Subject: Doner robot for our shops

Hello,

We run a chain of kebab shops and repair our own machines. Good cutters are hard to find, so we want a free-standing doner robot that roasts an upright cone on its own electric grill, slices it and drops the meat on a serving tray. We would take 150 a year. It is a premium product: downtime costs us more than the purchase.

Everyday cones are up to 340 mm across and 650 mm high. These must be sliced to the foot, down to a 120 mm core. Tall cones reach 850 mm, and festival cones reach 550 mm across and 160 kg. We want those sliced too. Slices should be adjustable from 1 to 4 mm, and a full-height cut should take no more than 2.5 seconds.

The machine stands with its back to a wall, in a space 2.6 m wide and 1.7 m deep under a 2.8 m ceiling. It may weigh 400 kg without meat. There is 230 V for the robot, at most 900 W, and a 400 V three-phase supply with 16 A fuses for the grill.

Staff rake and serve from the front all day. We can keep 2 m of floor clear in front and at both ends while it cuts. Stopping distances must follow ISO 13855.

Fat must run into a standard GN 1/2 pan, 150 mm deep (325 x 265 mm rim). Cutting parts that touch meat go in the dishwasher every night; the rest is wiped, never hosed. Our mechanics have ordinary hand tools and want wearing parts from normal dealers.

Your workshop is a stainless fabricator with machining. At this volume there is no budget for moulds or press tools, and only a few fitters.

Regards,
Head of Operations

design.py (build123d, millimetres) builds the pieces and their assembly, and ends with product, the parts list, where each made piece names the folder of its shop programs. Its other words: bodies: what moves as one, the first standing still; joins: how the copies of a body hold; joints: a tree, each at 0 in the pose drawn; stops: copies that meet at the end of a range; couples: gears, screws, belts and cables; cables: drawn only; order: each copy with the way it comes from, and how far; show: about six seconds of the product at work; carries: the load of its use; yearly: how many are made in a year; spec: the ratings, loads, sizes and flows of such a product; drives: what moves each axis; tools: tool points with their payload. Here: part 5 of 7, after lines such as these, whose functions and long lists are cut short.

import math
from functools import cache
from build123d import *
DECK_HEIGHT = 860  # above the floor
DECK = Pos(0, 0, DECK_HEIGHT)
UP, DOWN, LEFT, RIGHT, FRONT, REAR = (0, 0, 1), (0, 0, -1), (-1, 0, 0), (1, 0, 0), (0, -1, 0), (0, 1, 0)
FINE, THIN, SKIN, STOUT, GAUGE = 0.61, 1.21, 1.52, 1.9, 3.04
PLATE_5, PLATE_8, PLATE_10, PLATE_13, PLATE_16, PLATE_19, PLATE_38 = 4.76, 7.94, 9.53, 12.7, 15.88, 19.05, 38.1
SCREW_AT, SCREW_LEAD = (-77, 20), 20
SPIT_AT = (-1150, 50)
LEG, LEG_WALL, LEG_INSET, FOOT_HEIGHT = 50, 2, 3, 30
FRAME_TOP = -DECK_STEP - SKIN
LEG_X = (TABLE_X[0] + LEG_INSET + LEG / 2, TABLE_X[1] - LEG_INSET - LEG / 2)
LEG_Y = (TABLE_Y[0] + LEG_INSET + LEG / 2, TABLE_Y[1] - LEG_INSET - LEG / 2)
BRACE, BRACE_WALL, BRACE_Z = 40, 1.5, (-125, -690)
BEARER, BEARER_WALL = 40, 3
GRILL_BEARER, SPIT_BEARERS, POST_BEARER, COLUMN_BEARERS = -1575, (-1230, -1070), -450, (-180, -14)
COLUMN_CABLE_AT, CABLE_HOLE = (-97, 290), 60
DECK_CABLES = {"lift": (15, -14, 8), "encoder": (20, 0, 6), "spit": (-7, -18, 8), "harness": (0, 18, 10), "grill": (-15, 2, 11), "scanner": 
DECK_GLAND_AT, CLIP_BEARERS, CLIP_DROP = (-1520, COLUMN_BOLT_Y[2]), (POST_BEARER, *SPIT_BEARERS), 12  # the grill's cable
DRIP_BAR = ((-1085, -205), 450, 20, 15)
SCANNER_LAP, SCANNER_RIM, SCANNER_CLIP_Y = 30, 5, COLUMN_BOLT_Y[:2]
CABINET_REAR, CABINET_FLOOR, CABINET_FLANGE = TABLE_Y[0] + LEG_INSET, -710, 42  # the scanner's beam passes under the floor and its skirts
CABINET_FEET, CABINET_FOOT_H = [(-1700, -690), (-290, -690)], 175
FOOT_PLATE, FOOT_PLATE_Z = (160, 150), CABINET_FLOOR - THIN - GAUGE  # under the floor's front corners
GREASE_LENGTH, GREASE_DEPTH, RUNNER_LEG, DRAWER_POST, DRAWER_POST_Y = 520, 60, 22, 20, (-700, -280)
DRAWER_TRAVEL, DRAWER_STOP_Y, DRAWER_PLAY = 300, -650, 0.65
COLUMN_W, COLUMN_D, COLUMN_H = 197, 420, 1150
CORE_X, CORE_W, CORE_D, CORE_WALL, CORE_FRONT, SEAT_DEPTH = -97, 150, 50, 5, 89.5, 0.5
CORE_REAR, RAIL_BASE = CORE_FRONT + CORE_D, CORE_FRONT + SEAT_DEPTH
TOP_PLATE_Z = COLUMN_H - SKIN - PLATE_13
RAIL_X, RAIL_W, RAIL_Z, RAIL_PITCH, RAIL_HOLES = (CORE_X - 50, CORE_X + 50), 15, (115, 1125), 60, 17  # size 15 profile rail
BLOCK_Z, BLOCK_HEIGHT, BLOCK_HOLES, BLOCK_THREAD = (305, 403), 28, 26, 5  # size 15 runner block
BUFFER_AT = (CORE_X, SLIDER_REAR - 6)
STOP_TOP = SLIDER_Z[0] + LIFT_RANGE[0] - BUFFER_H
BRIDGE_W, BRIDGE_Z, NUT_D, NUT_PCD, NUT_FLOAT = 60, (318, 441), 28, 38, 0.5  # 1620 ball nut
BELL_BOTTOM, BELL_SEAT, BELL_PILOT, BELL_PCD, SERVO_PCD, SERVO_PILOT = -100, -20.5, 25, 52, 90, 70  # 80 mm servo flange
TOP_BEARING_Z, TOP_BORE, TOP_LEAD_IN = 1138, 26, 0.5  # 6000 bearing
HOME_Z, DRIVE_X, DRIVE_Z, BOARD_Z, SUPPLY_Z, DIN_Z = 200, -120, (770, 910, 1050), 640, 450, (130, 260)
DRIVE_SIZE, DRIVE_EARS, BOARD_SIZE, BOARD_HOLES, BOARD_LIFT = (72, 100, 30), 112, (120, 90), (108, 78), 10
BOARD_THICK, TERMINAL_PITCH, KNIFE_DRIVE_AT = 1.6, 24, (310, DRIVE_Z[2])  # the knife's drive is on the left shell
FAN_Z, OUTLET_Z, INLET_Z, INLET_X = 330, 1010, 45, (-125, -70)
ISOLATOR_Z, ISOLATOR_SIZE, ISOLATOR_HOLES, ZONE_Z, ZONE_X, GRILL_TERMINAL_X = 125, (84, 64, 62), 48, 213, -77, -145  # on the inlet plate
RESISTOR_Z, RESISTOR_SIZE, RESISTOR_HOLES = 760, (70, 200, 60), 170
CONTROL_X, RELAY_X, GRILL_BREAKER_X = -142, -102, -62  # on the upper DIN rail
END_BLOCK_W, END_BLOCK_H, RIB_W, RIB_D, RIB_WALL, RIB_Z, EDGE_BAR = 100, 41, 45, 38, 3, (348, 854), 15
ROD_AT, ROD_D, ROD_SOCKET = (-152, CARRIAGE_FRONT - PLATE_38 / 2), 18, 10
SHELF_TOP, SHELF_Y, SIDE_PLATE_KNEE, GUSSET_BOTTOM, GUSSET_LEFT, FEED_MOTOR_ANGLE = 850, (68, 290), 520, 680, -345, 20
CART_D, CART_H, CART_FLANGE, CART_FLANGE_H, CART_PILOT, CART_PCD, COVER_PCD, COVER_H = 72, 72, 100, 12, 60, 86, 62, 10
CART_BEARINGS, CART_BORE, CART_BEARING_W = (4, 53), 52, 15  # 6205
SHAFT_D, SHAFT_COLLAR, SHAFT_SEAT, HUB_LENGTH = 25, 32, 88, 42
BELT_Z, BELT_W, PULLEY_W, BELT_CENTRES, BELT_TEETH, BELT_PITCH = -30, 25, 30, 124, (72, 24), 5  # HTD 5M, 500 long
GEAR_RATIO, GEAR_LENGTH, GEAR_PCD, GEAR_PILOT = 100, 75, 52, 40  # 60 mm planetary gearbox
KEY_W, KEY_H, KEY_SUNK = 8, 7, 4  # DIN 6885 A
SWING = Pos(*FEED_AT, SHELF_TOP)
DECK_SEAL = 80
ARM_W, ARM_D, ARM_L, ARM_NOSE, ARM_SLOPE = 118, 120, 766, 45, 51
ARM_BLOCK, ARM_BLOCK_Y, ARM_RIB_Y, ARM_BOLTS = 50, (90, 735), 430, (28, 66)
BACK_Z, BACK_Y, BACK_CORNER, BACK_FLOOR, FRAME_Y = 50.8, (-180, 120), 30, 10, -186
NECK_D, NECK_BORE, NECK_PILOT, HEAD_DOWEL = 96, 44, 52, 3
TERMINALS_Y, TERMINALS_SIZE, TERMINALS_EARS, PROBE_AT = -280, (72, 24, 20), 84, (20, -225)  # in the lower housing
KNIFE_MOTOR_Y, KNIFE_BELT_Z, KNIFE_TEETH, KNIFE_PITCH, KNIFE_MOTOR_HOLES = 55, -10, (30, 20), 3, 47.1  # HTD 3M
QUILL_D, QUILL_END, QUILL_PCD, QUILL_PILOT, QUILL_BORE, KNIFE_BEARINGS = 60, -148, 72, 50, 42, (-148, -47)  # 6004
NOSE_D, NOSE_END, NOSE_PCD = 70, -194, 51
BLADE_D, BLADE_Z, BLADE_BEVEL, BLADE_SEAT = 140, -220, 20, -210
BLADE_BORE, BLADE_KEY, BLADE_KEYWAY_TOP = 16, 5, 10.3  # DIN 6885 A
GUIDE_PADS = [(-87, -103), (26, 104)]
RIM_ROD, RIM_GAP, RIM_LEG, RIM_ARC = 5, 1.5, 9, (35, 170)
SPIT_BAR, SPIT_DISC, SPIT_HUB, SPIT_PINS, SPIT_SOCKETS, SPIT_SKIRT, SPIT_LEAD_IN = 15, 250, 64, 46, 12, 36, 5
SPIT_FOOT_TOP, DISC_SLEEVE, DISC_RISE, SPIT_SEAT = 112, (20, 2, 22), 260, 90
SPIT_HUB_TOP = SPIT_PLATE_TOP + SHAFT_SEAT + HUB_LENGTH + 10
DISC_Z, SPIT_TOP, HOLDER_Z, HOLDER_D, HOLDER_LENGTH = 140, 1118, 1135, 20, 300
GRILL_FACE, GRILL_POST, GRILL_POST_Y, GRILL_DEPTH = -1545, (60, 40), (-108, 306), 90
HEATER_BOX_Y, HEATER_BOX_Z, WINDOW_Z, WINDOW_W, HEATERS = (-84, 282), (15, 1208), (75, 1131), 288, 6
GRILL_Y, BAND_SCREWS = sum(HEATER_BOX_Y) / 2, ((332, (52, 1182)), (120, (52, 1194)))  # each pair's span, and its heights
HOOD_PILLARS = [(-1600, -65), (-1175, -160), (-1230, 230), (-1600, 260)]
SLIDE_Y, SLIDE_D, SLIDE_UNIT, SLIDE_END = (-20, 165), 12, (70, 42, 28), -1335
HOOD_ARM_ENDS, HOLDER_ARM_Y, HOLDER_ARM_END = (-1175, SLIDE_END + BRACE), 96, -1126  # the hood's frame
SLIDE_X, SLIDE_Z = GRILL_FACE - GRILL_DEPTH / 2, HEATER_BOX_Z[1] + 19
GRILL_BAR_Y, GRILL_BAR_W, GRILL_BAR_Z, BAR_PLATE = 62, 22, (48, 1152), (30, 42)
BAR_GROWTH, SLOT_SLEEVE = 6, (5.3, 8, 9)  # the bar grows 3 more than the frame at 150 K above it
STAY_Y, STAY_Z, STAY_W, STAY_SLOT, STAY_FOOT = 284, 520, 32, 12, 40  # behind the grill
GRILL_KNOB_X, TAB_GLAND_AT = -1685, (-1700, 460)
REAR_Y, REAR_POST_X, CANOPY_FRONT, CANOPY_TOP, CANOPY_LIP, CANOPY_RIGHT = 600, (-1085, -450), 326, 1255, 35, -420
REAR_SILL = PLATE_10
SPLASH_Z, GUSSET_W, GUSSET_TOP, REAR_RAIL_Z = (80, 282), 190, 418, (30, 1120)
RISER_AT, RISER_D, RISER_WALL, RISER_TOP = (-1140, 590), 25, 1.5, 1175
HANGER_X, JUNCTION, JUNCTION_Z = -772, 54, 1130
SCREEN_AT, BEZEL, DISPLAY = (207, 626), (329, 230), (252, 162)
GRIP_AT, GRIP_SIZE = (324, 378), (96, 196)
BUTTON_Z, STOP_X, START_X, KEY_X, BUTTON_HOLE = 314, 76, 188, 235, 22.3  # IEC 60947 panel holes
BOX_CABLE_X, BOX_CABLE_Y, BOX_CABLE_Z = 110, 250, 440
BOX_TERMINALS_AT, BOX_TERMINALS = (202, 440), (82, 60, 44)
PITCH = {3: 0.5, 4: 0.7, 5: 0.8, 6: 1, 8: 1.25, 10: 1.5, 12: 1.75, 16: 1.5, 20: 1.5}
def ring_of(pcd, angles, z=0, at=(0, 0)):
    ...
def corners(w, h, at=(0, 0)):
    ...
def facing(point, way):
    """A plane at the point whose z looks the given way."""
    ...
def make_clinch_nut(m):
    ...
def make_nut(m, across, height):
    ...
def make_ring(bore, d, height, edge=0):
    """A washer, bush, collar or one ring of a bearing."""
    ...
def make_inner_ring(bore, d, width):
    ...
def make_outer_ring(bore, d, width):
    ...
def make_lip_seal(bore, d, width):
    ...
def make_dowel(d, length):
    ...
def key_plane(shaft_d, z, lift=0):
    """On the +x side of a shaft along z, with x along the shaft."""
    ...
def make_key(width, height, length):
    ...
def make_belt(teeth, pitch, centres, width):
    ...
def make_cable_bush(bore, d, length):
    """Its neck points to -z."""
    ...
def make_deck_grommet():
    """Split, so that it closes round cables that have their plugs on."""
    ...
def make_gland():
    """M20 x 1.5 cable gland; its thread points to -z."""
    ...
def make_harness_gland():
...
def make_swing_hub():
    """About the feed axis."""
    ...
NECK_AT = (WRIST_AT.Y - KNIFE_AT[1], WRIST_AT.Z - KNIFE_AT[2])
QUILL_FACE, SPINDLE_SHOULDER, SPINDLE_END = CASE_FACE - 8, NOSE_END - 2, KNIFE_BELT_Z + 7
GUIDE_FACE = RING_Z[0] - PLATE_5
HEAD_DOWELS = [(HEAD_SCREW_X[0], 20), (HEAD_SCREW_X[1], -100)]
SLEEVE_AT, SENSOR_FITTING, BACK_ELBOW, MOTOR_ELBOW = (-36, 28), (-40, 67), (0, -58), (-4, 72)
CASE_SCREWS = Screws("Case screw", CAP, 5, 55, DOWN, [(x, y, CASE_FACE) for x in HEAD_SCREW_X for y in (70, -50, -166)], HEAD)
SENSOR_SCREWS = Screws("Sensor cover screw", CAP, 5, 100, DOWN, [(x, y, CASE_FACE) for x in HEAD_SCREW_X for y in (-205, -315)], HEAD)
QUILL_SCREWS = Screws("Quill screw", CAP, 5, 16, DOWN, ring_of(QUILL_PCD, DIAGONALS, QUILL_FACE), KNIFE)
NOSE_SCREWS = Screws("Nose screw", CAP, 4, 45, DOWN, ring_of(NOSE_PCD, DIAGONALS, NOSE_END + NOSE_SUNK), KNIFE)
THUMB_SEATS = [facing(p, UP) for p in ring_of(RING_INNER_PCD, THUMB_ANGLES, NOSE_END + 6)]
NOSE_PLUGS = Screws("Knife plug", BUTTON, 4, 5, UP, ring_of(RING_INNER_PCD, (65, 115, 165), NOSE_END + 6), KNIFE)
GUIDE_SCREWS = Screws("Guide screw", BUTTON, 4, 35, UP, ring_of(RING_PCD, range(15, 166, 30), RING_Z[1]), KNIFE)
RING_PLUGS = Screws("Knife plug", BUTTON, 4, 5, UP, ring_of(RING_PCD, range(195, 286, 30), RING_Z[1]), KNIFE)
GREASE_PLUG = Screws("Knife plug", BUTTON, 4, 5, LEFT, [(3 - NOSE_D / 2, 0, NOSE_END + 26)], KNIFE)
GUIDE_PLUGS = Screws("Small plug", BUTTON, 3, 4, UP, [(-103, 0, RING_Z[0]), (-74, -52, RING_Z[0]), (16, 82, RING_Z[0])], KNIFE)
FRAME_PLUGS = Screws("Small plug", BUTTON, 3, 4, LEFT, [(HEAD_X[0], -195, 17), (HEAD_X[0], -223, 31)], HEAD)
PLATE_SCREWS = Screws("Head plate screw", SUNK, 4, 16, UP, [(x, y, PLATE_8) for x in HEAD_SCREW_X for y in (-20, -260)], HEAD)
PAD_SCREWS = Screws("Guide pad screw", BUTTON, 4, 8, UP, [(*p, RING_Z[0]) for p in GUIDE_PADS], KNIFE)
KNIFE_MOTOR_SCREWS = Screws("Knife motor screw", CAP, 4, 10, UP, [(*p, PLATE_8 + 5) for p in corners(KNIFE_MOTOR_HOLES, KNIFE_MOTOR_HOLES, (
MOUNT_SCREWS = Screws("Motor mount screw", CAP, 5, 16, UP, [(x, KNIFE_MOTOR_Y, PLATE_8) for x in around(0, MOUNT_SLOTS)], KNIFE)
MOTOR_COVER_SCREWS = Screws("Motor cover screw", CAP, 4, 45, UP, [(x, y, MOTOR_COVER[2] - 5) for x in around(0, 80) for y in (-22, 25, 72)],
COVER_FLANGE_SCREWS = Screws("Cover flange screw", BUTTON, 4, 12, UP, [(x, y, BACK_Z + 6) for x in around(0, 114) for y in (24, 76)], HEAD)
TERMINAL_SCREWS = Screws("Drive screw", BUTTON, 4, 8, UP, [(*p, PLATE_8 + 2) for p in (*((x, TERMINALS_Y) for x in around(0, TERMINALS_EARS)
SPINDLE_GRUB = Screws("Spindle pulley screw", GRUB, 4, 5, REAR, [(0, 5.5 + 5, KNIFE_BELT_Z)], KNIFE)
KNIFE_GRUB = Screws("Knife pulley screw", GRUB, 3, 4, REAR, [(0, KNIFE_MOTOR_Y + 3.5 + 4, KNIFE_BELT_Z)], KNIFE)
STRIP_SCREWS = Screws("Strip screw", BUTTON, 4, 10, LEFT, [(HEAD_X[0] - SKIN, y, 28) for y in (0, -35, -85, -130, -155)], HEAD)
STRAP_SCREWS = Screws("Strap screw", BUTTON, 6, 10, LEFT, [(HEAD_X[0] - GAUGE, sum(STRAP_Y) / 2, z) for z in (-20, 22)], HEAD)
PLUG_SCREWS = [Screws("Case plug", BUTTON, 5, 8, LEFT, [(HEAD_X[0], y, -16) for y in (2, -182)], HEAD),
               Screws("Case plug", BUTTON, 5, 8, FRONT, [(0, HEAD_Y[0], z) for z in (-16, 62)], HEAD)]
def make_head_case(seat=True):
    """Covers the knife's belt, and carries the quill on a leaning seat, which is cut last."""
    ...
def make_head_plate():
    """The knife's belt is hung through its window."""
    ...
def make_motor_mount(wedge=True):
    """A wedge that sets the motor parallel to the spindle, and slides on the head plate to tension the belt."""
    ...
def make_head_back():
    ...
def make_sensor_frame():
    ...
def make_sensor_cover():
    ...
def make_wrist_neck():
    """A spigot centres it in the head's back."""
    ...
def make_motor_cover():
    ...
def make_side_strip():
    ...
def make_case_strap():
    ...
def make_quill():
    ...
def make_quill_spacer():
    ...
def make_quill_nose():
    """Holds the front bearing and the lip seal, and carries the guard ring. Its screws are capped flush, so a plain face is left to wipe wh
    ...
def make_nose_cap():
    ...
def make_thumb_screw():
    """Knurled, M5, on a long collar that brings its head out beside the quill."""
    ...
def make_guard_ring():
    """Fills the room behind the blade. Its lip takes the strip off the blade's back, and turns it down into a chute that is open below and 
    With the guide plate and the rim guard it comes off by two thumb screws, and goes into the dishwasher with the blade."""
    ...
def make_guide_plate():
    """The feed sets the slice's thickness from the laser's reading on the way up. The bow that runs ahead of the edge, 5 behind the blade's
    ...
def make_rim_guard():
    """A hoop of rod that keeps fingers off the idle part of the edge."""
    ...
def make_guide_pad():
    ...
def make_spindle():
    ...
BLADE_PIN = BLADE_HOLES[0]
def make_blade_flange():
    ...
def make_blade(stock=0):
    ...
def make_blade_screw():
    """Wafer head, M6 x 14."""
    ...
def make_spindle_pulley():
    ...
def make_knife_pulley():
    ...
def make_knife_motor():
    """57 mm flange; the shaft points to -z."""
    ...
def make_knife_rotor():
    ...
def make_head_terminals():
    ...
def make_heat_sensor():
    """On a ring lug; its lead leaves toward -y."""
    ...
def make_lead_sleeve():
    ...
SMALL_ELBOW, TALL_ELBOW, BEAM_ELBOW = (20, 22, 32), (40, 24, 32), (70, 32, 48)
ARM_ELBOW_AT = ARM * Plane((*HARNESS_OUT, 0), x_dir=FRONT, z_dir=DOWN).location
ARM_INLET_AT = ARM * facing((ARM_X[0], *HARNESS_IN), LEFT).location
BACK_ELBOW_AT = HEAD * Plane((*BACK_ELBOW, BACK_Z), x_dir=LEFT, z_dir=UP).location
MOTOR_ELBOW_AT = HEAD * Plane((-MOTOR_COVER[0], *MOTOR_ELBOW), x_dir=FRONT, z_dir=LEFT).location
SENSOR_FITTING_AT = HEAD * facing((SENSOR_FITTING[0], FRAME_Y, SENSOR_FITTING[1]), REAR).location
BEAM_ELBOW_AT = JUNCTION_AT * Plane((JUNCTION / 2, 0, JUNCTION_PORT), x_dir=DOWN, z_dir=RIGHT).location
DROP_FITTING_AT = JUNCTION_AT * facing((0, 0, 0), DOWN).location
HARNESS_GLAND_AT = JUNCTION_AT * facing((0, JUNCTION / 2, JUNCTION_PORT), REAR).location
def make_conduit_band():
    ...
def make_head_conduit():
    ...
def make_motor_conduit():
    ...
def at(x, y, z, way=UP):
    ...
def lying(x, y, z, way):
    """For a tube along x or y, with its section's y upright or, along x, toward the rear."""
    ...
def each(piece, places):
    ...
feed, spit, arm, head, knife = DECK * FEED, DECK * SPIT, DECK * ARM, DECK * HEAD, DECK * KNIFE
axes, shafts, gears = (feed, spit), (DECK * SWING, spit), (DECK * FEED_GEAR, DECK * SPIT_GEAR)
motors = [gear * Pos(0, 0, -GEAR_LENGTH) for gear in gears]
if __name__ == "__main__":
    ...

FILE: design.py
    screw_axis, servo, spit_axis = at(*SCREW_AT, 0), at(*SCREW_AT, BELL_BOTTOM), at(*SPIT_AT, 0) * Rot(0, 0, 90)
    leg_face = (LEG_X[0] + LEG / 2, LEG_Y[0] + LEG / 2)
    heaters = [DECK * Plane((GRILL_BACK + THIN, GRILL_Y, z), x_dir=REAR, z_dir=RIGHT).location for z in HEATER_Z]
    glands = [*(at(x, COLUMN_D + SKIN, INLET_Z, REAR) for x in INLET_X), at(0, BOX_CABLE_Y, BOX_CABLE_Z, RIGHT), at(BOX_CABLE_X, BOX_REAR, BOX_CABLE_Z, REAR), at(GRILL_BACK, *GRILL_CABLE_AT, LEFT),
              at(*DECK_GLAND_AT, 0), at(TAB_GLAND_AT[0], STAY_Y, TAB_GLAND_AT[1], FRONT)]
    box_rail = DECK * Plane((BOX_TERMINALS_AT[0], BOX_REAR - SKIN, BOX_TERMINALS_AT[1]), x_dir=RIGHT, z_dir=FRONT).location
    fan = DECK * Plane((COLUMN_MID, COLUMN_D, FAN_Z), x_dir=LEFT, z_dir=REAR).location
    rivet_seats = SPLASH_SCREWS.below(SKIN) + GUSSET_SCREWS.below(SKIN) + RIB_SCREWS.below(END_BLOCK_W) + RAIL_PLUGS.planes + POST_PLUG.planes
    knife_motor = knife * Pos(0, KNIFE_MOTOR_Y, PLATE_8)
    assembly = Compound(children=[
        *each(make_leg(), [at(x, y, FOOT_HEIGHT - DECK_HEIGHT) for x in LEG_X for y in LEG_Y]),  # Leg
        *each(make_leg_foot(), [at(x, y, FOOT_HEIGHT - DECK_HEIGHT) for x in LEG_X for y in LEG_Y]),  # Leg foot
        *each(make_long_rail(), [lying(leg_face[0], y, FRAME_TOP - LEG / 2, RIGHT) for y in LEG_Y]),  # Long rail
        *each(make_end_rail(), [lying(x, leg_face[1], FRAME_TOP - LEG / 2, REAR) for x in LEG_X]),  # End rail
        *each(make_long_brace(), [*(lying(leg_face[0], LEG_Y[0] - BRACE_INSET, z, RIGHT) for z in BRACE_Z), lying(leg_face[0], LEG_Y[1], BRACE_Z[1], RIGHT)]),  # Long brace
        *each(make_end_brace(), [lying(x, leg_face[1], z, REAR) for x in LEG_X for z in BRACE_Z]),  # End brace
        *each(make_bearer(), [lying(x, leg_face[1], FRAME_TOP - BEARER / 2, REAR) for x in BEARERS]),  # Bearer
        *each(make_deck_pad(), [at(*p) for p in PAD_PLACES]),  # Deck pad
        DECK * make_table_top(),  # Table top-1
        DECK * make_deck(),  # Deck-1

        *each(make_cable_clip(DECK_CABLES["grill"][2]), [at(x, DECK_GLAND_AT[1], FRAME_TOP - BEARER) for x in CLIP_BEARERS]),  # Cable clip
        *each(make_cable_clip(DECK_CABLES["scanner"][2]), [at(POST_BEARER, y, FRAME_TOP - BEARER) * Rot(0, 0, 90) for y in SCANNER_CLIP_Y]),  # Scanner clip
        DECK * make_scanner_plate(),  # Scanner plate-1
        DECK * make_safety_scanner(),  # Safety scanner-1
        *SCANNER_SCREWS.placed(),  # Scanner screw
        lying(DRIP_BAR[0][0], DRIP_BAR[1], DRIP_BAR[3] / 2, RIGHT) * make_drip_bar(),  # Drip bar-1
        DECK * DRIP_PAN * make_drip_pan(),  # Drip pan-1
        DECK * DRIP_PAN * Pos(*PAN_HOLE_AT, THIN) * make_pan_collar(),  # Pan collar-1
        DECK * SIDE_PAN * make_side_pan(),  # Side pan-1

        DECK * make_cabinet_right(),  # Cabinet right-1
        DECK * make_cabinet_left(),  # Cabinet left-1
        DECK * make_cabinet_rim(),  # Cabinet rim-1
        DECK * make_cabinet_floor(),  # Cabinet floor-1
        DECK * make_left_foot_plate(),  # Left foot plate-1
        DECK * make_right_foot_plate(),  # Right foot plate-1
        DECK * make_left_panel(),  # Left panel-1
        DECK * make_middle_panel(),  # Middle panel-1
        DECK * make_right_panel(),  # Right panel-1
        DECK * make_grease_box(),  # Grease box-1
        at(*GN_AT, GREASE_BOTTOM + THIN) * make_grease_pan(),  # Grease pan-1
        *each(make_drawer_runner(), [at(x, sum(RUNNER_Y) / 2, RUNNER_Z) * Rot(0, 0, turn) for x, turn in zip(RUNNER_X, (0, 180))]),  # Drawer runner
        *each(make_drawer_post(), [at(RUNNER_X[0] - DRAWER_POST / 2, y, CABINET_FLOOR) for y in DRAWER_POST_Y]),  # Drawer post
        DECK * SPOUT * make_drain_spout(),  # Drain spout-1
        DECK * make_tray(),  # Tray-1
        DECK * make_tray_border(),  # Tray border-1
        *each(make_cabinet_foot(), [at(*p, -DECK_HEIGHT) for p in CABINET_FEET]),  # Cabinet foot
        *each(make_nut(10, 16, 8.4), [at(*p, z) for z in (FOOT_PLATE_Z - 8.4, CABINET_FLOOR) for p in CABINET_FEET]),  # Foot nut
        *CABINET_BOLTS.nuts(BRACE_WALL + THIN),  # Cabinet nut
        *CABINET_BOLTS.placed(),  # Cabinet bolt

        *each(make_cartridge(), axes),  # Cartridge
        *each(make_seal_cover(), axes),  # Seal cover
        *each(make_lip_seal(SHAFT_COLLAR, 45, 7), [a * Pos(0, 0, CART_H + COVER_H - 7) for a in axes]),  # Axis seal
        *each(make_axis_shaft(), shafts),  # Axis shaft
        *each(make_inner_ring(SHAFT_D, CART_BORE, CART_BEARING_W), [a * Pos(0, 0, z) for a in axes for z in CART_BEARINGS]),  # Axis inner ring
        *each(make_outer_ring(SHAFT_D, CART_BORE, CART_BEARING_W), [a * Pos(0, 0, z) for a in axes for z in CART_BEARINGS]),  # Axis outer ring
        *each(make_inner_spacer(), axes),  # Inner spacer
        *each(make_outer_spacer(), axes),  # Outer spacer
        *each(make_pulley_spacer(), axes),  # Pulley spacer
        *each(make_key(KEY_W, KEY_H, KEYS[0][1]), [a * key_plane(SHAFT_D, KEYS[0][0], KEY_H - KEY_SUNK).location for a in shafts]),  # Pulley key
        *each(make_key(KEY_W, KEY_H, KEYS[1][1]), [a * key_plane(SHAFT_D, KEYS[1][0], KEY_H - KEY_SUNK).location for a in shafts]),  # Hub key
        *each(make_axis_pulley(), [a * Pos(0, 0, BELT_Z) for a in shafts]),  # Axis pulley
        *each(make_ring(*END_WASHER), [a * Pos(0, 0, z) for a in axes for z in (PULLEY_BOTTOM - END_WASHER[2], HUB_TOP)]),  # End washer
        *each(make_belt(BELT_TEETH, BELT_PITCH, BELT_CENTRES, BELT_W), [a * Pos(0, 0, BELT_Z) for a in axes]),  # Axis belt
        *each(make_pinion_pulley(), [g * Pos(0, 0, -BELT_Z) for g in gears]),  # Pinion pulley
        *each(make_gearbox(), gears),  # Gearbox
        *each(make_gearbox_output(), gears),  # Gearbox output
        *each(make_gearbox_input(), gears),  # Gearbox input
        *each(make_axis_motor(), motors),  # Axis motor
        *each(make_axis_rotor(), motors),  # Axis rotor
        *each(make_axis_brake(), motors),  # Axis brake
        *each(make_axis_encoder(), motors),  # Axis encoder
        *[c for s in CART_SCREWS for c in s.placed()],  # Cartridge screw
        *[c for s in COVER_SCREWS for c in s.placed()],  # Seal cover screw
        *[c for s in PULLEY_BOLTS + HUB_BOLTS for c in s.placed()],  # Shaft end screw
        *[c for s in MOTOR_SCREWS for c in s.placed()],  # Motor screw
        *[c for s in PINION_SCREWS for c in s.placed()],  # Pinion screw
        *[c for s in INPUT_SCREWS for c in s.placed()],  # Input screw
        *GEAR_SCREWS[0].placed(),  # Feed gearbox screw
        *GEAR_SCREWS[1].placed(),  # Spit gearbox screw

        DECK * make_spit_plate(),  # Spit plate-1
        DECK * make_belt_duct(),  # Belt duct-1
        *each(make_duct_end(), [DECK * frame for frame in DUCT_ENDS]),  # Duct end
        at(*SPIT_AT, 0) * make_cable_bush(CART_D - 1, DECK_SEAL, 5),  # Deck seal-1
        at(*COLUMN_CABLE_AT, 0) * make_deck_grommet(),  # Deck grommet-1
        spit * make_spit_hub(),  # Spit hub-1
        *each(make_drive_pin(), [spit_axis * Pos(p) for p in ring_of(SPIT_PINS, (90, 270), SPIT_HUB_TOP - 12)]),  # Drive pin
        spit_axis * make_spit_foot(),  # Spit foot-1
        at(*SPIT_AT, DISC_Z) * make_spit_disc(),  # Spit disc-1
        at(*SPIT_AT, SEAT_Z) * make_spit_seat(),  # Spit seat-1
        at(*SPIT_AT, SEAT_Z - DISC_SLEEVE[2]) * make_disc_sleeve(),  # Disc sleeve-1
        at(*SPIT_AT, SPIT_FOOT_TOP) * make_spit_bar(),  # Spit bar-1
        *DISC_BOLT.placed(),  # Disc bolt
        DECK * DISC_BOLT.below(DISC_SLEEVE[0] + 5.2)[0].location * make_nut(6, 10, 5.2),  # Disc nut-1
        at(*SPIT_AT, SPIT_TOP) * make_spit_tip(),  # Spit tip-1
        at(*SPIT_AT, DISC_Z + PLATE_5) * make_meat_cone(),  # Meat cone-1
        at(*SPIT_AT, HOLDER_Z) * make_holder_pin(),  # Holder pin-1
        at(*SPIT_AT, HOLDER_Z) * make_ring(10, 12, 12),  # Tip bush-1
        at(*SPIT_AT, HOOD_FLOOR) * make_holder_bush(),  # Holder bush-1
        at(*SPIT_AT, HOLDER_COLLAR_Z) * make_holder_collar(),  # Holder collar-1
        *SPIT_BOLTS.placed(),  # Spit plate bolt
        *DUCT_SCREWS.placed(),  # Duct screw
        *[c for s in DUCT_END_SCREWS for c in s.placed()],  # Duct end screw
        *BUSH_SCREWS.placed(),  # Bush screw
        at(SPIT_AT[0] + HOLDER_D / 2, SPIT_AT[1], HOLDER_LOCK_Z, RIGHT) * make_holder_lock(),  # Holder lock-1

        DECK * make_grill_sill(),  # Grill sill-1
        *each(make_grill_post(), [at(GRILL_FACE - GRILL_POST[0] / 2, y, PLATE_5) for y in GRILL_POST_Y]),  # Grill post
        DECK * make_hood_pan(),  # Hood pan-1
        DECK * make_hood_cover(),  # Hood cover-1
        DECK * make_bay_lip(),  # Bay lip-1
        DECK * make_bay_wall(),  # Bay wall-1
        lying(FRONT_ARM_START - BRACE, HOOD_ARM_Y[0], HOOD_ARM_Z, RIGHT) * make_front_hood_arm(),  # Front hood arm-1
        lying(SLIDE_START, HOOD_ARM_Y[1], HOOD_ARM_Z, RIGHT) * make_rear_hood_arm(),  # Rear hood arm-1
        lying(SLIDE_END + BRACE / 2, HOOD_ARM_Y[0] + BRACE / 2, HOOD_ARM_Z, REAR) * make_hood_cross_tube(),  # Hood cross tube-1
        lying(HOOD_ARM_ENDS[1], HOLDER_ARM_Y, HOOD_ARM_Z, RIGHT) * make_holder_arm(),  # Holder arm-1
        DECK * make_hood_rib(),  # Hood rib-1
        *each(make_hood_pillar(), [at(*p, HOOD_FLOOR) for p in HOOD_PILLARS]),  # Hood pillar
        *each(make_slide_shaft(), [at(SLIDE_START, y, SLIDE_Z, RIGHT) for y in SLIDE_Y]),  # Slide shaft
        *each(make_slide_collar(), [at(x, y, SLIDE_Z) for y in SLIDE_Y for x in COLLAR_X]),  # Slide collar
        *COLLAR_SCREWS.placed() + HOLDER_GRUB.placed(),  # Collar screw
        *each(make_slide_unit(), [at(SLIDE_X, y, HEATER_BOX_Z[1]) for y in SLIDE_Y]),  # Slide bearing
        DECK * make_heater_frame(),  # Heater frame-1
        DECK * make_top_band(),  # Top band-1
        DECK * make_bottom_band(),  # Bottom band-1
        DECK * make_heater_back(),  # Heater back-1
        DECK * make_heater_lining(),  # Heater lining-1
        DECK * make_lining_cover(),  # Lining cover-1
        *each(make_heater(), heaters),  # Heater
        *each(make_heater_mesh(), heaters),  # Heater mesh
        DECK * make_grill_bar(),  # Grill bar-1
        *each(make_bar_plate(), [at(*screws.planes[0].origin) for screws in BAR_SCREWS]),  # Bar plate
        DECK * make_clamp_tab(),  # Clamp tab-1
        at(GRILL_KNOB_X, STAY_Y + GAUGE, STAY_Z, REAR) * make_clinch_nut(6),  # Clamp nut-1
        DECK * make_clamp_rail(),  # Clamp rail-1
        at(GRILL_KNOB_X, STAY_GRIP, STAY_Z, FRONT) * make_star_knob(),  # Star knob-1
        DECK * Plane((GRILL_BACK, *GRILL_HANDLE[:2]), x_dir=UP, z_dir=LEFT).location * make_grill_handle(),  # Grill handle-1
        *each(make_clinch_nut(5), [at(GRILL_FACE - THIN, GRILL_BAR_Y, z, LEFT) for z in GRILL_BAR_Z]),  # Bar nut
        *STAY_SCREWS.nuts(GAUGE + THIN) + DRAWER_STOP.nuts(SLOT_SLEEVE[2] + GAUGE),  # Stay nut
        *each(make_ring(*SLOT_SLEEVE), [at(RUNNER_X[0] + GAUGE, DRAWER_STOP_Y, RUNNER_Z + RUNNER_H / 2, RIGHT), at(BAND_FACE, GRILL_BAR_Y, GRILL_BAR_Z[0], RIGHT)]),  # Slot sleeve
        *GRILL_EARTH.nuts(1 + THIN),  # Earth nut
        *[c for s in (DRAWER_STOP, *BAR_SCREWS) for c in s.placed()],  # Slot screw
        *HEATER_SCREWS.placed(),  # Heater screw
        *SLIDE_SCREWS.placed(),  # Slide screw
        *HANDLE_SCREWS.placed() + STAY_SCREWS.placed(),  # Handle screw
        *LIP_SCREW.nuts(STOUT) + FRAME_SCREWS.nuts(2 * THIN) + BEAM_SCREWS.nuts(SKIN) + CORNER_SCREW.nuts(SKIN),  # Trim nut
        *[c for s in (LIP_SCREW, FRAME_SCREWS, BEAM_SCREWS, CORNER_SCREW, WING_SCREWS) for c in s.placed()],  # Trim screw
        *[c for s in SHAFT_SCREWS for c in s.placed()],  # Shaft screw
        *[c for s in PILLAR_SCREWS for c in s.placed()],  # Pillar screw
        *SILL_BOLTS.placed(),  # Sill bolt
        *REAR_BOLTS.placed(),  # Rear sill bolt

        DECK * make_rear_sill(),  # Rear sill-1
        at(REAR_POST_X[0], REAR_Y, REAR_SILL) * make_rear_post_left(),  # Rear post left-1
        at(REAR_POST_X[1], REAR_Y, REAR_SILL) * make_rear_post_right(),  # Rear post right-1
        *each(make_rear_rail(), [lying(SPLASH_X[0], REAR_Y, z, RIGHT) for z in REAR_RAIL_Z]),  # Rear rail
        DECK * make_top_beam(),  # Top beam-1
        DECK * make_shield_wing(),  # Shield wing-1
        DECK * WING * make_wing_batten(),  # Wing batten-1
        at(*RISER_AT, REAR_SILL) * make_riser(),  # Riser-1
        DECK * make_riser_lug(),  # Riser lug-1
        DECK * make_splash_panel(),  # Splash panel-1
        DECK * make_splash_gusset(),  # Splash gusset-1
        DECK * make_hanger_block(),  # Hanger block-1
        DECK * JUNCTION_AT * Pos(0, 0, JUNCTION) * make_hanger_stem(),  # Hanger stem-1
        DECK * JUNCTION_AT * make_junction(),  # Junction-1
        DECK * JUNCTION_AT * make_junction_lid(),  # Junction lid-1
        DECK * HARNESS_GLAND_AT * make_harness_gland(),  # Harness gland-1
        *LID_SCREWS.placed(),  # Junction screw
        *LID_PLUG.placed(),  # Junction plug
        DECK * BEAM_ELBOW_AT * make_elbow(*BEAM_ELBOW),  # Beam elbow-1
        *each(make_fitting(), [DECK * p for p in (DROP_FITTING_AT, ARM_INLET_AT, SENSOR_FITTING_AT)]),  # Conduit fitting
        *each(make_ring(5, RIVET_NUT, 10), [DECK * p.location * Rot(180, 0, 0) for p in rivet_seats]),  # Rivet nut

        *SPLASH_SCREWS.placed() + GUSSET_SCREWS.placed() + RAIL_PLUGS.placed() + POST_PLUG.placed(),  # Splash screw
        *HANGER_SCREWS.nuts(HANGER_SIZE[1] + SKIN),  # Hanger nut
        *HANGER_SCREWS.placed(),  # Hanger screw
        *HANGER_BOLT.placed(),  # Hanger bolt

        DECK * make_column_foot(),  # Column foot-1
        DECK * make_column_core(),  # Column core-1
        DECK * make_core_lid(),  # Core lid-1
        DECK * make_left_baffle(),  # Left baffle-1
        DECK * make_right_baffle(),  # Right baffle-1
        DECK * make_top_plate(),  # Top plate-1
        DECK * make_stop_block(),  # Stop block-1
        *each(make_buffer(), [at(*BUFFER_AT, STOP_TOP), at(*BUFFER_AT, TOP_PLATE_Z, DOWN)]),  # Buffer
        *each(make_rail(), [at(x, 0, 0) for x in RAIL_X]),  # Rail
        *each(make_rail_block(), [at(x, 0, z) for x in RAIL_X for z in BLOCK_Z]),  # Rail block
        DECK * make_home_switch(),  # Home switch-1
        screw_axis * make_ball_screw(),  # Ball screw-1
        at(*SCREW_AT, BRIDGE_Z[0]) * make_ball_nut(),  # Ball nut-1
        at(*SCREW_AT, BELL_SEAT) * make_screw_locknut(),  # Screw locknut-1
        *each(make_inner_ring(12, 28, 8), [at(*SCREW_AT, BELL_SEAT + z) for z in (0, 8)]),  # Thrust inner ring
        *each(make_outer_ring(12, 28, 8), [at(*SCREW_AT, BELL_SEAT + z) for z in (0, 8)]),  # Thrust outer ring
        at(*SCREW_AT, TOP_BEARING_Z) * make_inner_ring(10, TOP_BORE, 8),  # Top inner ring-1
        at(*SCREW_AT, TOP_BEARING_Z) * make_outer_ring(10, TOP_BORE, 8),  # Top outer ring-1
        screw_axis * make_lift_bell(),  # Lift bell-1
        screw_axis * make_bearing_cap(),  # Bearing cap-1
        screw_axis * key_plane(10, SCREW_KEY_Z, SCREW_KEY[0] - SCREW_KEY[2]).location * make_key(SCREW_KEY[0], SCREW_KEY[0], SCREW_KEY[1]),  # Screw key-1
        screw_axis * make_coupling(),  # Coupling-1
        servo * make_lift_motor(),  # Lift motor-1
        servo * make_lift_rotor(),  # Lift rotor-1
        servo * make_lift_brake(),  # Lift brake-1
        servo * make_lift_encoder(),  # Lift encoder-1
        DECK * make_slider(),  # Slider-1
        DECK * make_bridge(),  # Bridge-1
        DECK * make_left_shell(),  # Left shell-1
        DECK * make_right_shell(),  # Right shell-1
        DECK * make_column_cap(),  # Column cap-1
        at(*SCREW_AT, COLUMN_H) * make_cap_plug(),  # Cap plug-1
        DECK * make_column_door(),  # Column door-1
        DECK * make_inlet_plate(),  # Inlet plate-1
        *each(make_box_stay(), [at(0, 0, z) for z in BOX_SCREW_Z]),  # Box stay
        *FOOT_BOLTS.placed(),  # Column bolt
        *RAIL_SCREWS.placed(),  # Rail screw
        *BLOCK_SCREWS.placed(),  # Block screw
        *STOP_SCREWS.placed(),  # Stop screw
        *HOME_SCREWS.placed(),  # Switch screw
        *BELL_SCREWS.placed(),  # Bell screw
        *SERVO_SCREWS.placed(),  # Servo screw
        *NUT_SCREWS.placed(),  # Nut screw
        *COUPLING_SCREWS.placed(),  # Coupling screw
        *TOP_SCREWS.placed(),  # Top plate screw
        *CAP_SCREWS.placed(),  # Cap screw
        *SHELL_SCREWS.placed(),  # Shell screw
        *DOOR_SCREWS.nuts(2 * SKIN) + OUTLET_SCREWS.nuts(10 + SKIN),  # Door nut
        *DOOR_SCREWS.placed() + RESISTOR_SCREWS.placed(),  # Door screw

        *each(make_drive(), [*(on_core(DRIVE_X, z) for z in DRIVE_Z), DECK * Plane((SKIN - COLUMN_W, *KNIFE_DRIVE_AT), x_dir=FRONT, z_dir=RIGHT).location]),  # Drive
        on_core(DRIVE_X + 5, SUPPLY_Z) * make_power_supply(),  # Power supply-1
        *each(make_din_rail(), [*(on_core(CORE_X, z) for z in DIN_Z), on_inlet(COLUMN_MID, ZONE_Z), box_rail]),  # DIN rail
        on_core(-150, DIN_Z[0]) * make_din_unit(36, 85, 70),  # Breaker-1
        *each(make_din_unit(45, 80, 85), [on_core(x, DIN_Z[0]) for x in (-105, -55)]),  # Contactor
        on_core(CONTROL_X, DIN_Z[1]) * make_din_unit(55, 90, 100),  # Control supply-1
        on_core(RELAY_X, DIN_Z[1]) * make_din_unit(22.5, 90, 110),  # Safety relay-1
        on_core(GRILL_BREAKER_X, DIN_Z[1]) * make_din_unit(54, 85, 70),  # Grill breaker-1
        on_inlet(ZONE_X, ZONE_Z) * make_din_unit(90, 90, 90),  # Zone relay-1
        on_inlet(GRILL_TERMINAL_X, ZONE_Z) * make_din_unit(31, 60, 70),  # Grill terminals-1
        on_inlet(COLUMN_MID, ISOLATOR_Z) * make_main_switch(),  # Main switch-1
        on_inlet(COLUMN_MID, ISOLATOR_Z) * Pos(0, 0, -SKIN) * Rot(0, 180, 0) * make_main_switch_handle(),  # Main switch handle-1
        *ISOLATOR_SCREWS.placed(),  # Main switch screw
        *each(make_nut(4, 7, 3.2), [DECK * seat.location for screws in (ZONE_RAIL_SCREWS, BOX_RAIL_SCREWS) for seat in screws.below(SKIN + 1 + 3.2)]),  # DIN rail nut
        *each(make_nut(4, 7, 3.2), [DECK * seat.location for seat in KNIFE_DRIVE_SCREWS.below(SKIN + 2 + 3.2)]),  # Shell drive nut
        *KNIFE_DRIVE_SCREWS.placed(),  # Shell drive screw
        fan * Pos(0, RESISTOR_Z - FAN_Z, 0) * make_brake_resistor(),  # Brake resistor-1
        on_core(CORE_X, BOARD_Z, BOARD_LIFT) * make_distribution_board(),  # Distribution board-1
        *each(make_board_spacer(), [on_core(x, z) for x, z in corners(*BOARD_HOLES, (CORE_X, BOARD_Z))]),  # Board spacer
        fan * make_fan(),  # Fan-1
        *each(make_fan_filter(), [fan * Pos(0, z - FAN_Z, SKIN) for z in (FAN_Z, OUTLET_Z)]),  # Fan filter
        *each(make_gland(), glands),  # Gland
        *each(make_nut(20, 26, 5), [g * Pos(0, 0, -t - 5) for g, t in zip(glands, [SKIN] * 4 + [THIN, SKIN, GAUGE])]),  # Gland nut
        *DRIVE_SCREWS.placed() + TERMINAL_SCREWS.placed(),  # Drive screw
        *each(make_cable_bush(4.5, HOME_CABLE_HOLE, CORE_WALL), [at(HOME_CABLE_AT[0], y, HOME_CABLE_AT[1], way) for y, way in ((CORE_FRONT, FRONT), (CORE_REAR, REAR))]),  # Core grommet
        *each(make_cable_bush(16, RISER_D - 2 * RISER_WALL, 16), [at(*RISER_AT, -SKIN, DOWN), at(*RISER_AT, RISER_TOP)]),  # Riser grommet
        *each(make_ring(5.3, 10, 1), [at(GRILL_BACK + THIN, *GRILL_EARTH_AT, RIGHT), on_core(*EARTH_AT)]),  # Earth lug
        *GRILL_EARTH.placed() + EARTH_SCREW.placed(),  # Earth screw
        *SUPPLY_SCREWS.placed(),  # Supply screw
        *DIN_SCREWS.placed() + ZONE_RAIL_SCREWS.placed() + BOX_RAIL_SCREWS.placed(),  # DIN rail screw
        *BOARD_SCREWS.placed(),  # Board screw
        *FAN_SCREWS.placed() + OUTLET_SCREWS.placed(),  # Fan screw

        DECK * make_box_front(),  # Box front-1
        DECK * make_box_back(),  # Box back-1
        box_rail * make_din_unit(*BOX_TERMINALS),  # Box terminals-1
        on_box(*SCREEN_AT) * make_touch_panel(),  # Touch panel-1
        on_box(*SCREEN_AT) * make_display(),  # Display-1
        on_box(*GRIP_AT) * make_recessed_grip(),  # Recessed grip-1
        on_box(STOP_X, BUTTON_Z) * make_stop_switch(),  # Stop switch-1
        on_box(STOP_X, BUTTON_Z) * make_stop_mushroom(),  # Stop mushroom-1
        on_box(STOP_X, BUTTON_Z) * make_ring(22, 48, 3),  # Stop collar-1
        on_box(START_X, BUTTON_Z) * make_start_button(),  # Start button-1
        on_box(KEY_X, BUTTON_Z) * make_key_switch(),  # Key switch-1
        *each(make_nut(22, 26, 5), [on_box(x, BUTTON_Z) * Pos(0, 0, -SKIN - 5) for x in (STOP_X, START_X, KEY_X)]),  # Ring nut
        *[c for s in BOX_SCREWS for c in s.placed()],  # Box screw
        *FLANGE_SCREWS.nuts(2 * SKIN),  # Box flange nut
        *FLANGE_SCREWS.placed(),  # Box flange screw
        *[c for s in BACK_SCREWS for c in s.nuts(2 * SKIN)],  # Box back nut
        *[c for s in BACK_SCREWS for c in s.placed()],  # Box back screw
        *SCREEN_SCREWS.placed() + GRIP_SCREWS.placed(),  # Screen screw

        DECK * make_carriage_plate(),  # Carriage plate-1
        DECK * make_lower_end_block(),  # Lower end block-1
        DECK * make_upper_end_block(),  # Upper end block-1
        at(*ROD_AT, END_BLOCK_Z[0][1] - ROD_SOCKET) * make_carriage_rod(),  # Carriage rod-1
        at(RIB_LEFT + RIB_W / 2, ROD_AT[1], RIB_Z[0]) * make_carriage_rib(),  # Carriage rib-1
        DECK * make_edge_bar(),  # Edge bar-1
        DECK * make_rod_cap(),  # Rod cap-1
        DECK * make_wiper_angle(),  # Wiper angle-1
        DECK * make_slot_wiper(),  # Slot wiper-1
        DECK * make_side_plate(),  # Side plate-1
        DECK * make_laser_sensor(),  # Laser sensor-1
        *LASER_SCREWS.placed(),  # Laser screw
        *each(make_shelf_gusset(), [at(0, y, 0) for y in GUSSET_Y]),  # Shelf gusset
        feed * make_feed_shelf(),  # Feed shelf-1
        feed * make_feed_guard(),  # Feed guard-1
        *each(make_stop_post(), [at(*p, SHELF_TOP) for p in STOP_POSTS]),  # Stop post
        *each(make_ring(*STOP_SLEEVE), [at(*p, SHELF_TOP + STOP_POST[1] - STOP_SLEEVE[2]) for p in STOP_POSTS]),  # Stop sleeve
        at(*CLIP_AT, SHELF_TOP - PLATE_13 / 2) * make_conduit_clip(),  # Conduit clip-1
        *POST_BOLTS.placed(),  # Stop post bolt
        *CLIP_SCREW.placed(),  # Clip screw
        *BRIDGE_BOLTS.placed(),  # Bridge bolt
        *SIDE_SCREWS.placed(),  # Side plate screw
        *EDGE_SCREWS.placed(),  # Edge bar screw
        *END_SCREWS.placed(),  # End block screw
        *RIB_SCREWS.placed(),  # Rib screw
        *ROD_CAP_SCREWS.placed(),  # Rod cap screw
        *ANGLE_SCREWS.placed(),  # Wiper angle screw
        *WIPER_SCREWS.placed(),  # Wiper screw
        *SHELF_SCREWS.placed(),  # Shelf screw
        *GUSSET_BOLTS.placed(),  # Gusset screw
        *GUARD_SCREWS.placed(),  # Guard screw

        DECK * SWING * make_swing_hub(),  # Swing hub-1
        DECK * make_root_cheek(),  # Root cheek-1
        arm * make_arm_right(),  # Arm right-1
        arm * make_arm_left(),  # Arm left-1
        arm * make_arm_floor(),  # Arm floor-1
        arm * make_arm_skirt(),  # Arm skirt-1
        *each(make_arm_block(), [arm * Pos(0, y, 0) for y in ARM_BLOCK_Y]),  # Arm block
        arm * Pos(0, ARM_RIB_Y, 0) * make_arm_rib(),  # Arm rib-1
        arm * make_arm_cover(),  # Arm cover-1
        *each(make_elbow(*SMALL_ELBOW), [DECK * ARM_ELBOW_AT, DECK * MOTOR_ELBOW_AT]),  # Small elbow
        DECK * BACK_ELBOW_AT * make_elbow(*TALL_ELBOW),  # Tall elbow-1
        *each(make_nut(16, 19, 4), [DECK * p * Pos(0, 0, -t - 4) for p, t in ((ARM_INLET_AT, STOUT), (ARM_ELBOW_AT, STOUT), (MOTOR_ELBOW_AT, 2.5))]),  # Fitting nut
        DECK * make_head_conduit(),  # Head conduit-1
        DECK * make_motor_conduit(),  # Motor conduit-1
        DECK * make_conduit_band(),  # Conduit band-1
        *HUB_SCREWS.placed(),  # Swing hub screw
        *ROOT_BOLTS.placed(),  # Root bolt
        *WRIST_BOLTS.placed(),  # Wrist bolt
        *ARM_SIDE_SCREWS.placed() + ARM_RIB_SCREWS.placed(),  # Arm screw
        *ARM_COVER_SCREWS.placed(),  # Arm cover screw

        head * Pos(*NECK_AT, BACK_Z) * Rot(0, 0, ARM_SLOPE) * make_wrist_neck(),  # Wrist neck-1
        head * make_head_back(),  # Head back-1
        head * make_head_plate(),  # Head plate-1
        head * make_head_case(),  # Head case-1
        head * make_sensor_frame(),  # Sensor frame-1
        head * make_sensor_cover(),  # Sensor cover-1
        head * make_motor_cover(),  # Motor cover-1
        head * make_side_strip(),  # Side strip-1
        head * make_case_strap(),  # Case strap-1

        *each(make_dowel(HEAD_DOWEL, 24), [head * Pos(*p, PLATE_8 + 9 - 24) for p in HEAD_DOWELS]),  # Head dowel
        head * facing((SLEEVE_AT[0], FRAME_Y, SLEEVE_AT[1]), REAR).location * make_lead_sleeve(),  # Lead sleeve-1
        head * Pos(0, TERMINALS_Y, PLATE_8) * make_head_terminals(),  # Head terminals-1
        head * Pos(*PROBE_AT, PLATE_8) * make_heat_sensor(),  # Heat sensor-1
        knife_motor * make_knife_motor(),  # Knife motor-1
        knife_motor * make_knife_rotor(),  # Knife rotor-1
        knife * make_motor_mount(),  # Motor mount-1
        knife * Pos(0, KNIFE_MOTOR_Y, KNIFE_BELT_Z) * make_knife_pulley(),  # Knife pulley-1
        knife * Pos(0, 0, KNIFE_BELT_Z) * make_spindle_pulley(),  # Spindle pulley-1
        knife * Pos(0, 0, KNIFE_BELT_Z) * Rot(0, 0, 90) * make_belt(KNIFE_TEETH, KNIFE_PITCH, KNIFE_MOTOR_Y, 9),  # Knife belt-1
        knife * make_quill(),  # Quill-1
        knife * make_quill_spacer(),  # Quill spacer-1
        knife * make_quill_nose(),  # Quill nose-1
        knife * make_spindle(),  # Spindle-1
        *each(make_inner_ring(20, QUILL_BORE, 12), [knife * Pos(0, 0, z) for z in KNIFE_BEARINGS]),  # Spindle inner ring
        *each(make_outer_ring(20, QUILL_BORE, 12), [knife * Pos(0, 0, z) for z in KNIFE_BEARINGS]),  # Spindle outer ring
        knife * Pos(0, 0, NOSE_END) * make_lip_seal(20, 35, 7),  # Spindle seal-1
        knife * make_guard_ring(),  # Guard ring-1
        knife * make_guide_plate(),  # Guide plate-1
        knife * Pos(0, 0, GUIDE_FACE - RIM_ROD / 2) * make_rim_guard(),  # Rim guard-1
        *each(make_guide_pad(), [knife * Pos(*p, GUIDE_FACE) for p in GUIDE_PADS]),  # Guide pad
        knife * key_plane(BLADE_BORE, (SPINDLE_SHOULDER + BLADE_SEAT) / 2, 2).location * make_key(BLADE_KEY, BLADE_KEY, 12),  # Blade key-1
        knife * make_blade_flange(),  # Blade flange-1
        knife * Pos(*BLADE_PIN, BLADE_SEAT - 5) * make_dowel(4, 16),  # Blade pin-1
        knife * make_blade(),  # Blade-1
        knife * Pos(0, 0, BLADE_Z + 4) * Rot(180, 0, 0) * make_blade_screw(),  # Blade screw-1
        *CASE_SCREWS.placed(),  # Case screw
        *SENSOR_SCREWS.placed(),  # Sensor cover screw
        *QUILL_SCREWS.placed(),  # Quill screw
        *NOSE_SCREWS.placed(),  # Nose screw
        *each(make_nose_cap(), [knife * Pos(p) for p in ring_of(NOSE_PCD, DIAGONALS, NOSE_END)]),  # Nose cap
        *each(make_thumb_screw(), [knife * seat.location for seat in THUMB_SEATS]),  # Thumb screw
        *GUIDE_SCREWS.placed(),  # Guide screw
        *PAD_SCREWS.placed(),  # Guide pad screw
        *KNIFE_MOTOR_SCREWS.placed(),  # Knife motor screw
        *MOUNT_SCREWS.placed(),  # Motor mount screw
        *PLATE_SCREWS.placed(),  # Head plate screw
        *MOTOR_COVER_SCREWS.placed(),  # Motor cover screw
        *COVER_FLANGE_SCREWS.placed(),  # Cover flange screw
        *NOSE_PLUGS.placed() + RING_PLUGS.placed() + GREASE_PLUG.placed(),  # Knife plug
        *[c for s in (EAR_PLUG, COVER_PLUGS, SKIRT_PLUG, GUIDE_PLUGS, FRAME_PLUGS) for c in s.placed()],  # Small plug
        *SPINDLE_GRUB.placed(),  # Spindle pulley screw
        *KNIFE_GRUB.placed(),  # Knife pulley screw
        *STRIP_SCREWS.placed(),  # Strip screw
        *STRAP_SCREWS.placed(),  # Strap screw
        *[c for s in PLUG_SCREWS for c in s.placed()],  # Case plug
    ])


# ---------------------------------------------------------------- product

STAINLESS, ALUMINIUM = "stainless steel 304", "aluminium 6061-T6"
BRUSHED, SATIN, BLACK, DARK = "stainless steel", "aluminium", "black paint", "black plastic"
MADE = [
    (STAINLESS, BRUSHED, ["Leg", "Long rail", "End rail", "Long brace", "End brace", "Bearer", "Deck pad", "Table top", "Deck", "Drip bar", "Cabinet right", "Cabinet left", "Cabinet rim", "Cabinet floor",
                          "Left panel", "Middle panel", "Right panel", "Tray", "Inner spacer", "Outer spacer", "Pulley spacer", "Belt duct", "Spit hub", "Spit foot", "Spit disc", "Spit bar", "Spit tip",
                          "Holder pin", "Holder bush", "Grill sill", "Grill post", "Hood pan", "Hood cover", "Heater frame", "Heater back", "Grill bar", "Clamp tab", "Rear sill", "Rear post left", "Rear post right",
                          "Rear rail", "Top beam", "Shield wing", "Riser", "Riser lug", "Splash panel", "Splash gusset", "Hanger stem", "Column foot", "Column core", "Core lid", "Bearing cap", "Left shell",
                          "Right shell", "Column cap", "Column door", "Box front", "Box back", "Carriage rod", "Wiper angle", "Arm right", "Arm left", "Arm floor", "Side strip", "Case strap", "Spindle",
                          "Quill spacer", "Guard ring", "Guide plate", "Guide pad", "Rim guard", "Blade flange", "Slot wiper", "Stop post", "Duct end", "Box stay", "Inlet plate", "Clamp rail",
                          "Drip pan", "Side pan", "Pan collar", "Grease box", "Drawer runner", "Drawer post", "Drain spout", "Disc sleeve", "Bay lip", "Bay wall", "Wing batten", "Left baffle", "Right baffle",
                          "Spit seat", "Front hood arm", "Rear hood arm", "Hood cross tube", "Holder arm", "Hood rib", "Lining cover", "Bar plate", "Top band", "Bottom band", "Tray border", "Arm skirt"]),
    (ALUMINIUM, SATIN, ["Cartridge", "Seal cover", "Spit plate", "Hanger block", "Junction", "Top plate", "Stop block", "Lift bell", "Slider", "Bridge", "Carriage plate", "Lower end block", "Upper end block",
                        "Carriage rib", "Edge bar", "Side plate", "Shelf gusset", "Feed shelf", "Swing hub", "Root cheek", "Arm block", "Arm rib", "Head back", "Head case", "Sensor frame", "Sensor cover",
                        "Quill", "Quill nose", "Motor mount", "Junction lid"]),
    (ALUMINIUM, BLACK, ["Arm cover", "Wrist neck", "Head plate"]),
    ("PA12", DARK, ["Motor cover", "Rod cap", "Feed guard"]),
    ("hardened shaft steel", "steel", ["Slide shaft"]),
    ("stainless steel 420", BRUSHED, ["Blade", "Axis shaft"]),  # the shaft from bar that is sold quenched and tempered
    ("FR4", "green plastic", ["Distribution board"]),
    (STAINLESS, BRUSHED, ["Scanner plate", "Left foot plate", "Right foot plate"]),
]


def copies(name, *numbers):
    return [f"{name}-{k}" for k in numbers]


def first(name, count):
    return copies(name, *range(1, count + 1))


def bought(name, grams=None, finish=None, material=None, **more):
    return {key: value for key, value in dict(bought=name, grams=grams, finish=finish, material=material, **more).items() if value is not None}


def male(d, z0, z1, pitch=None):
    return {"male": True, "d": d, "pitch": pitch or PITCH[d], "from": [0, 0, z0], "to": [0, 0, z1]}


def female(d, points, way, depth, pitch=None):
    """Threads that go in from each point along the way."""
    return [{"male": False, "d": d, "pitch": pitch or PITCH[d], "from": list(p), "to": list(Vector(p) + Vector(way) * depth)} for p in points]


LIFT_SERVO = "brushless servo motor 48 V 500 W, 2.4 N m at 2000 rpm, 80 mm flange, with encoder and 24 V power-off brake of 4.5 N m"
AXIS_SERVO = "brushless servo motor 48 V 50 W, 0.16 N m at 3000 rpm, 40 mm flange, with multi-turn absolute encoder and 24 V power-off brake of 0.16 N m"
KNIFE_SERVO = "brushless motor 48 V 100 W, 0.32 N m at 3000 rpm, 57 mm flange, with Hall sensors"
GEARBOX, BALL_SCREW = "planetary gearbox 60 mm, 100:1, 18 N m, output bearings for 1500 N across", "ball screw 16 x 20 with flanged nut, ends machined, with keyway"
THRUST_BEARING, RADIANT = "angular contact ball bearing 7001, 12 x 28 x 8, sealed", "ceramic radiant heater 230 V 1600 W with mesh, thermostat and thermal cut-out"
PANEL, STOP_BUTTON = "12 inch touch panel with PLC and CANopen, 24 V 12 W", "emergency stop button 22 mm, 40 mm mushroom, two break contacts"
PLUG_INSERT = "plug insert of three 10 A poles and twelve signal poles"
ORIGIN, PORT, PANEL_THREAD = [(0, 0, 0)], [male(16, 0, -9)], [male(22, 0, -14, 1.5)]
BOUGHT = {
    "Leg foot": bought("levelling foot with insert for 50 x 2 tube", 160, BRUSHED),
    "Cabinet foot": bought("levelling foot M10 x 160, stainless", 175, BRUSHED, threads=[male(10, 16, CABINET_FOOT_H)]),
    "Foot nut": bought("ISO4032 M10"),
    "Cabinet nut": bought("CLINCH M6"), "Clamp nut": bought("CLINCH M6"), "Bar nut": bought("CLINCH M5"), "Stay nut": bought("CLINCH M5"), "Earth nut": bought("CLINCH M5"),
    "Disc nut": bought("ISO4032 M6", finish=BRUSHED, material=STAINLESS), "DIN rail nut": bought("ISO4032 M4"), "Shell drive nut": bought("ISO4032 M4"),
    "Trim nut": bought("CLINCH M4"), "Hanger nut": bought("CLINCH M4"), "Door nut": bought("CLINCH M4"), "Box back nut": bought("CLINCH M4"), "Box flange nut": bought("CLINCH M4"),
    "Axis inner ring": bought("BEARING 6205"), "Axis outer ring": bought("BEARING 6205"),
    "Spindle inner ring": bought("BEARING 6004"), "Spindle outer ring": bought("BEARING 6004"),
    "Top inner ring": bought("BEARING 6000"), "Top outer ring": bought("BEARING 6000"),
    "Thrust inner ring": bought(THRUST_BEARING, 7, "steel"), "Thrust outer ring": bought(THRUST_BEARING, 16, "steel"),
    "Axis seal": bought("FKM lip seal 32 x 45 x 7", 8, "black rubber", "rubber FKM"),
    "Spindle seal": bought("FKM lip seal 20 x 35 x 7", 6, "black rubber", "rubber FKM"),
    "Pulley key": bought("parallel key DIN 6885 A 8 x 7 x 25", 10, "steel"), "Hub key": bought("parallel key DIN 6885 A 8 x 7 x 32", 13, "steel"),
    "Blade key": bought("parallel key DIN 6885 A 5 x 5 x 12, stainless", 2, "steel"), "Screw key": bought("parallel key DIN 6885 A 3 x 3 x 14", 1, "steel"),
    "End washer": bought("shaft end washer 9 x 34 x 4, stainless", 27, BRUSHED),
    "Axis pulley": bought("timing pulley HTD 72-5M-25, bore 25 with keyway", 560, SATIN, ALUMINIUM),
    "Pinion pulley": bought("timing pulley HTD 24-5M-25, bore 14 with keyway", 68, SATIN, ALUMINIUM, threads=female(5, [(0, 7, 0)], REAR, 10)),
    "Spindle pulley": bought("timing pulley HTD 30-3M-9, bore 12", 17, SATIN, ALUMINIUM, threads=female(4, [(0, 6, 0)], REAR, 7)),
    "Knife pulley": bought("timing pulley HTD 20-3M-9, bore 8", 8, SATIN, ALUMINIUM, threads=female(3, [(0, 4, 0)], REAR, 4.5)),
    "Axis belt": bought("high-torque timing belt HTD 500-5M-25, polyurethane with steel cords", 50, "black rubber", "TPU"), "Knife belt": bought("timing belt HTD 186-3M-9", 5, "black rubber", "rubber"),
    "Gearbox": bought(GEARBOX, 700, SATIN, threads=female(5, ring_of(GEAR_PCD, DIAGONALS), DOWN, 12) + female(4, ring_of(46, (45, 225), -GEAR_LENGTH), UP, 10)),
    "Gearbox output": bought(GEARBOX, 340, "steel"), "Gearbox input": bought(GEARBOX, 60, "steel", threads=female(4, [(0, 4, 14 - GEAR_LENGTH)], REAR, 10.9)),
    "Axis motor": bought(AXIS_SERVO, 260, BLACK), "Axis rotor": bought(AXIS_SERVO, 100, "steel"), "Axis brake": bought(AXIS_SERVO, 180, "blackened steel"), "Axis encoder": bought(AXIS_SERVO, 40, DARK),
    "Lift motor": bought(LIFT_SERVO, 1700, BLACK), "Lift rotor": bought(LIFT_SERVO, 750, "steel"), "Lift brake": bought(LIFT_SERVO, 650, "blackened steel"), "Lift encoder": bought(LIFT_SERVO, 100, DARK),
    "Knife motor": bought(KNIFE_SERVO, 560, BLACK), "Knife rotor": bought(KNIFE_SERVO, 200, "steel"),
    "Drive pin": bought("bullet-nose dowel 6 x 20, stainless", 4, BRUSHED, STAINLESS),
    "Head dowel": bought("ISO2338 3x24", material=STAINLESS), "Blade pin": bought("ISO2338 4x16", material=STAINLESS),
    "Conduit clip": bought("stand-off clip for 17 mm conduit, stainless", 30, BRUSHED, STAINLESS),
    "Cable clip": bought("push-in clip for an 11 mm cable and a 9 mm hole", 2, DARK, "PA6"),
    "Scanner clip": bought("push-in clip for a 6 mm cable and a 9 mm hole", 2, DARK, "PA6"),
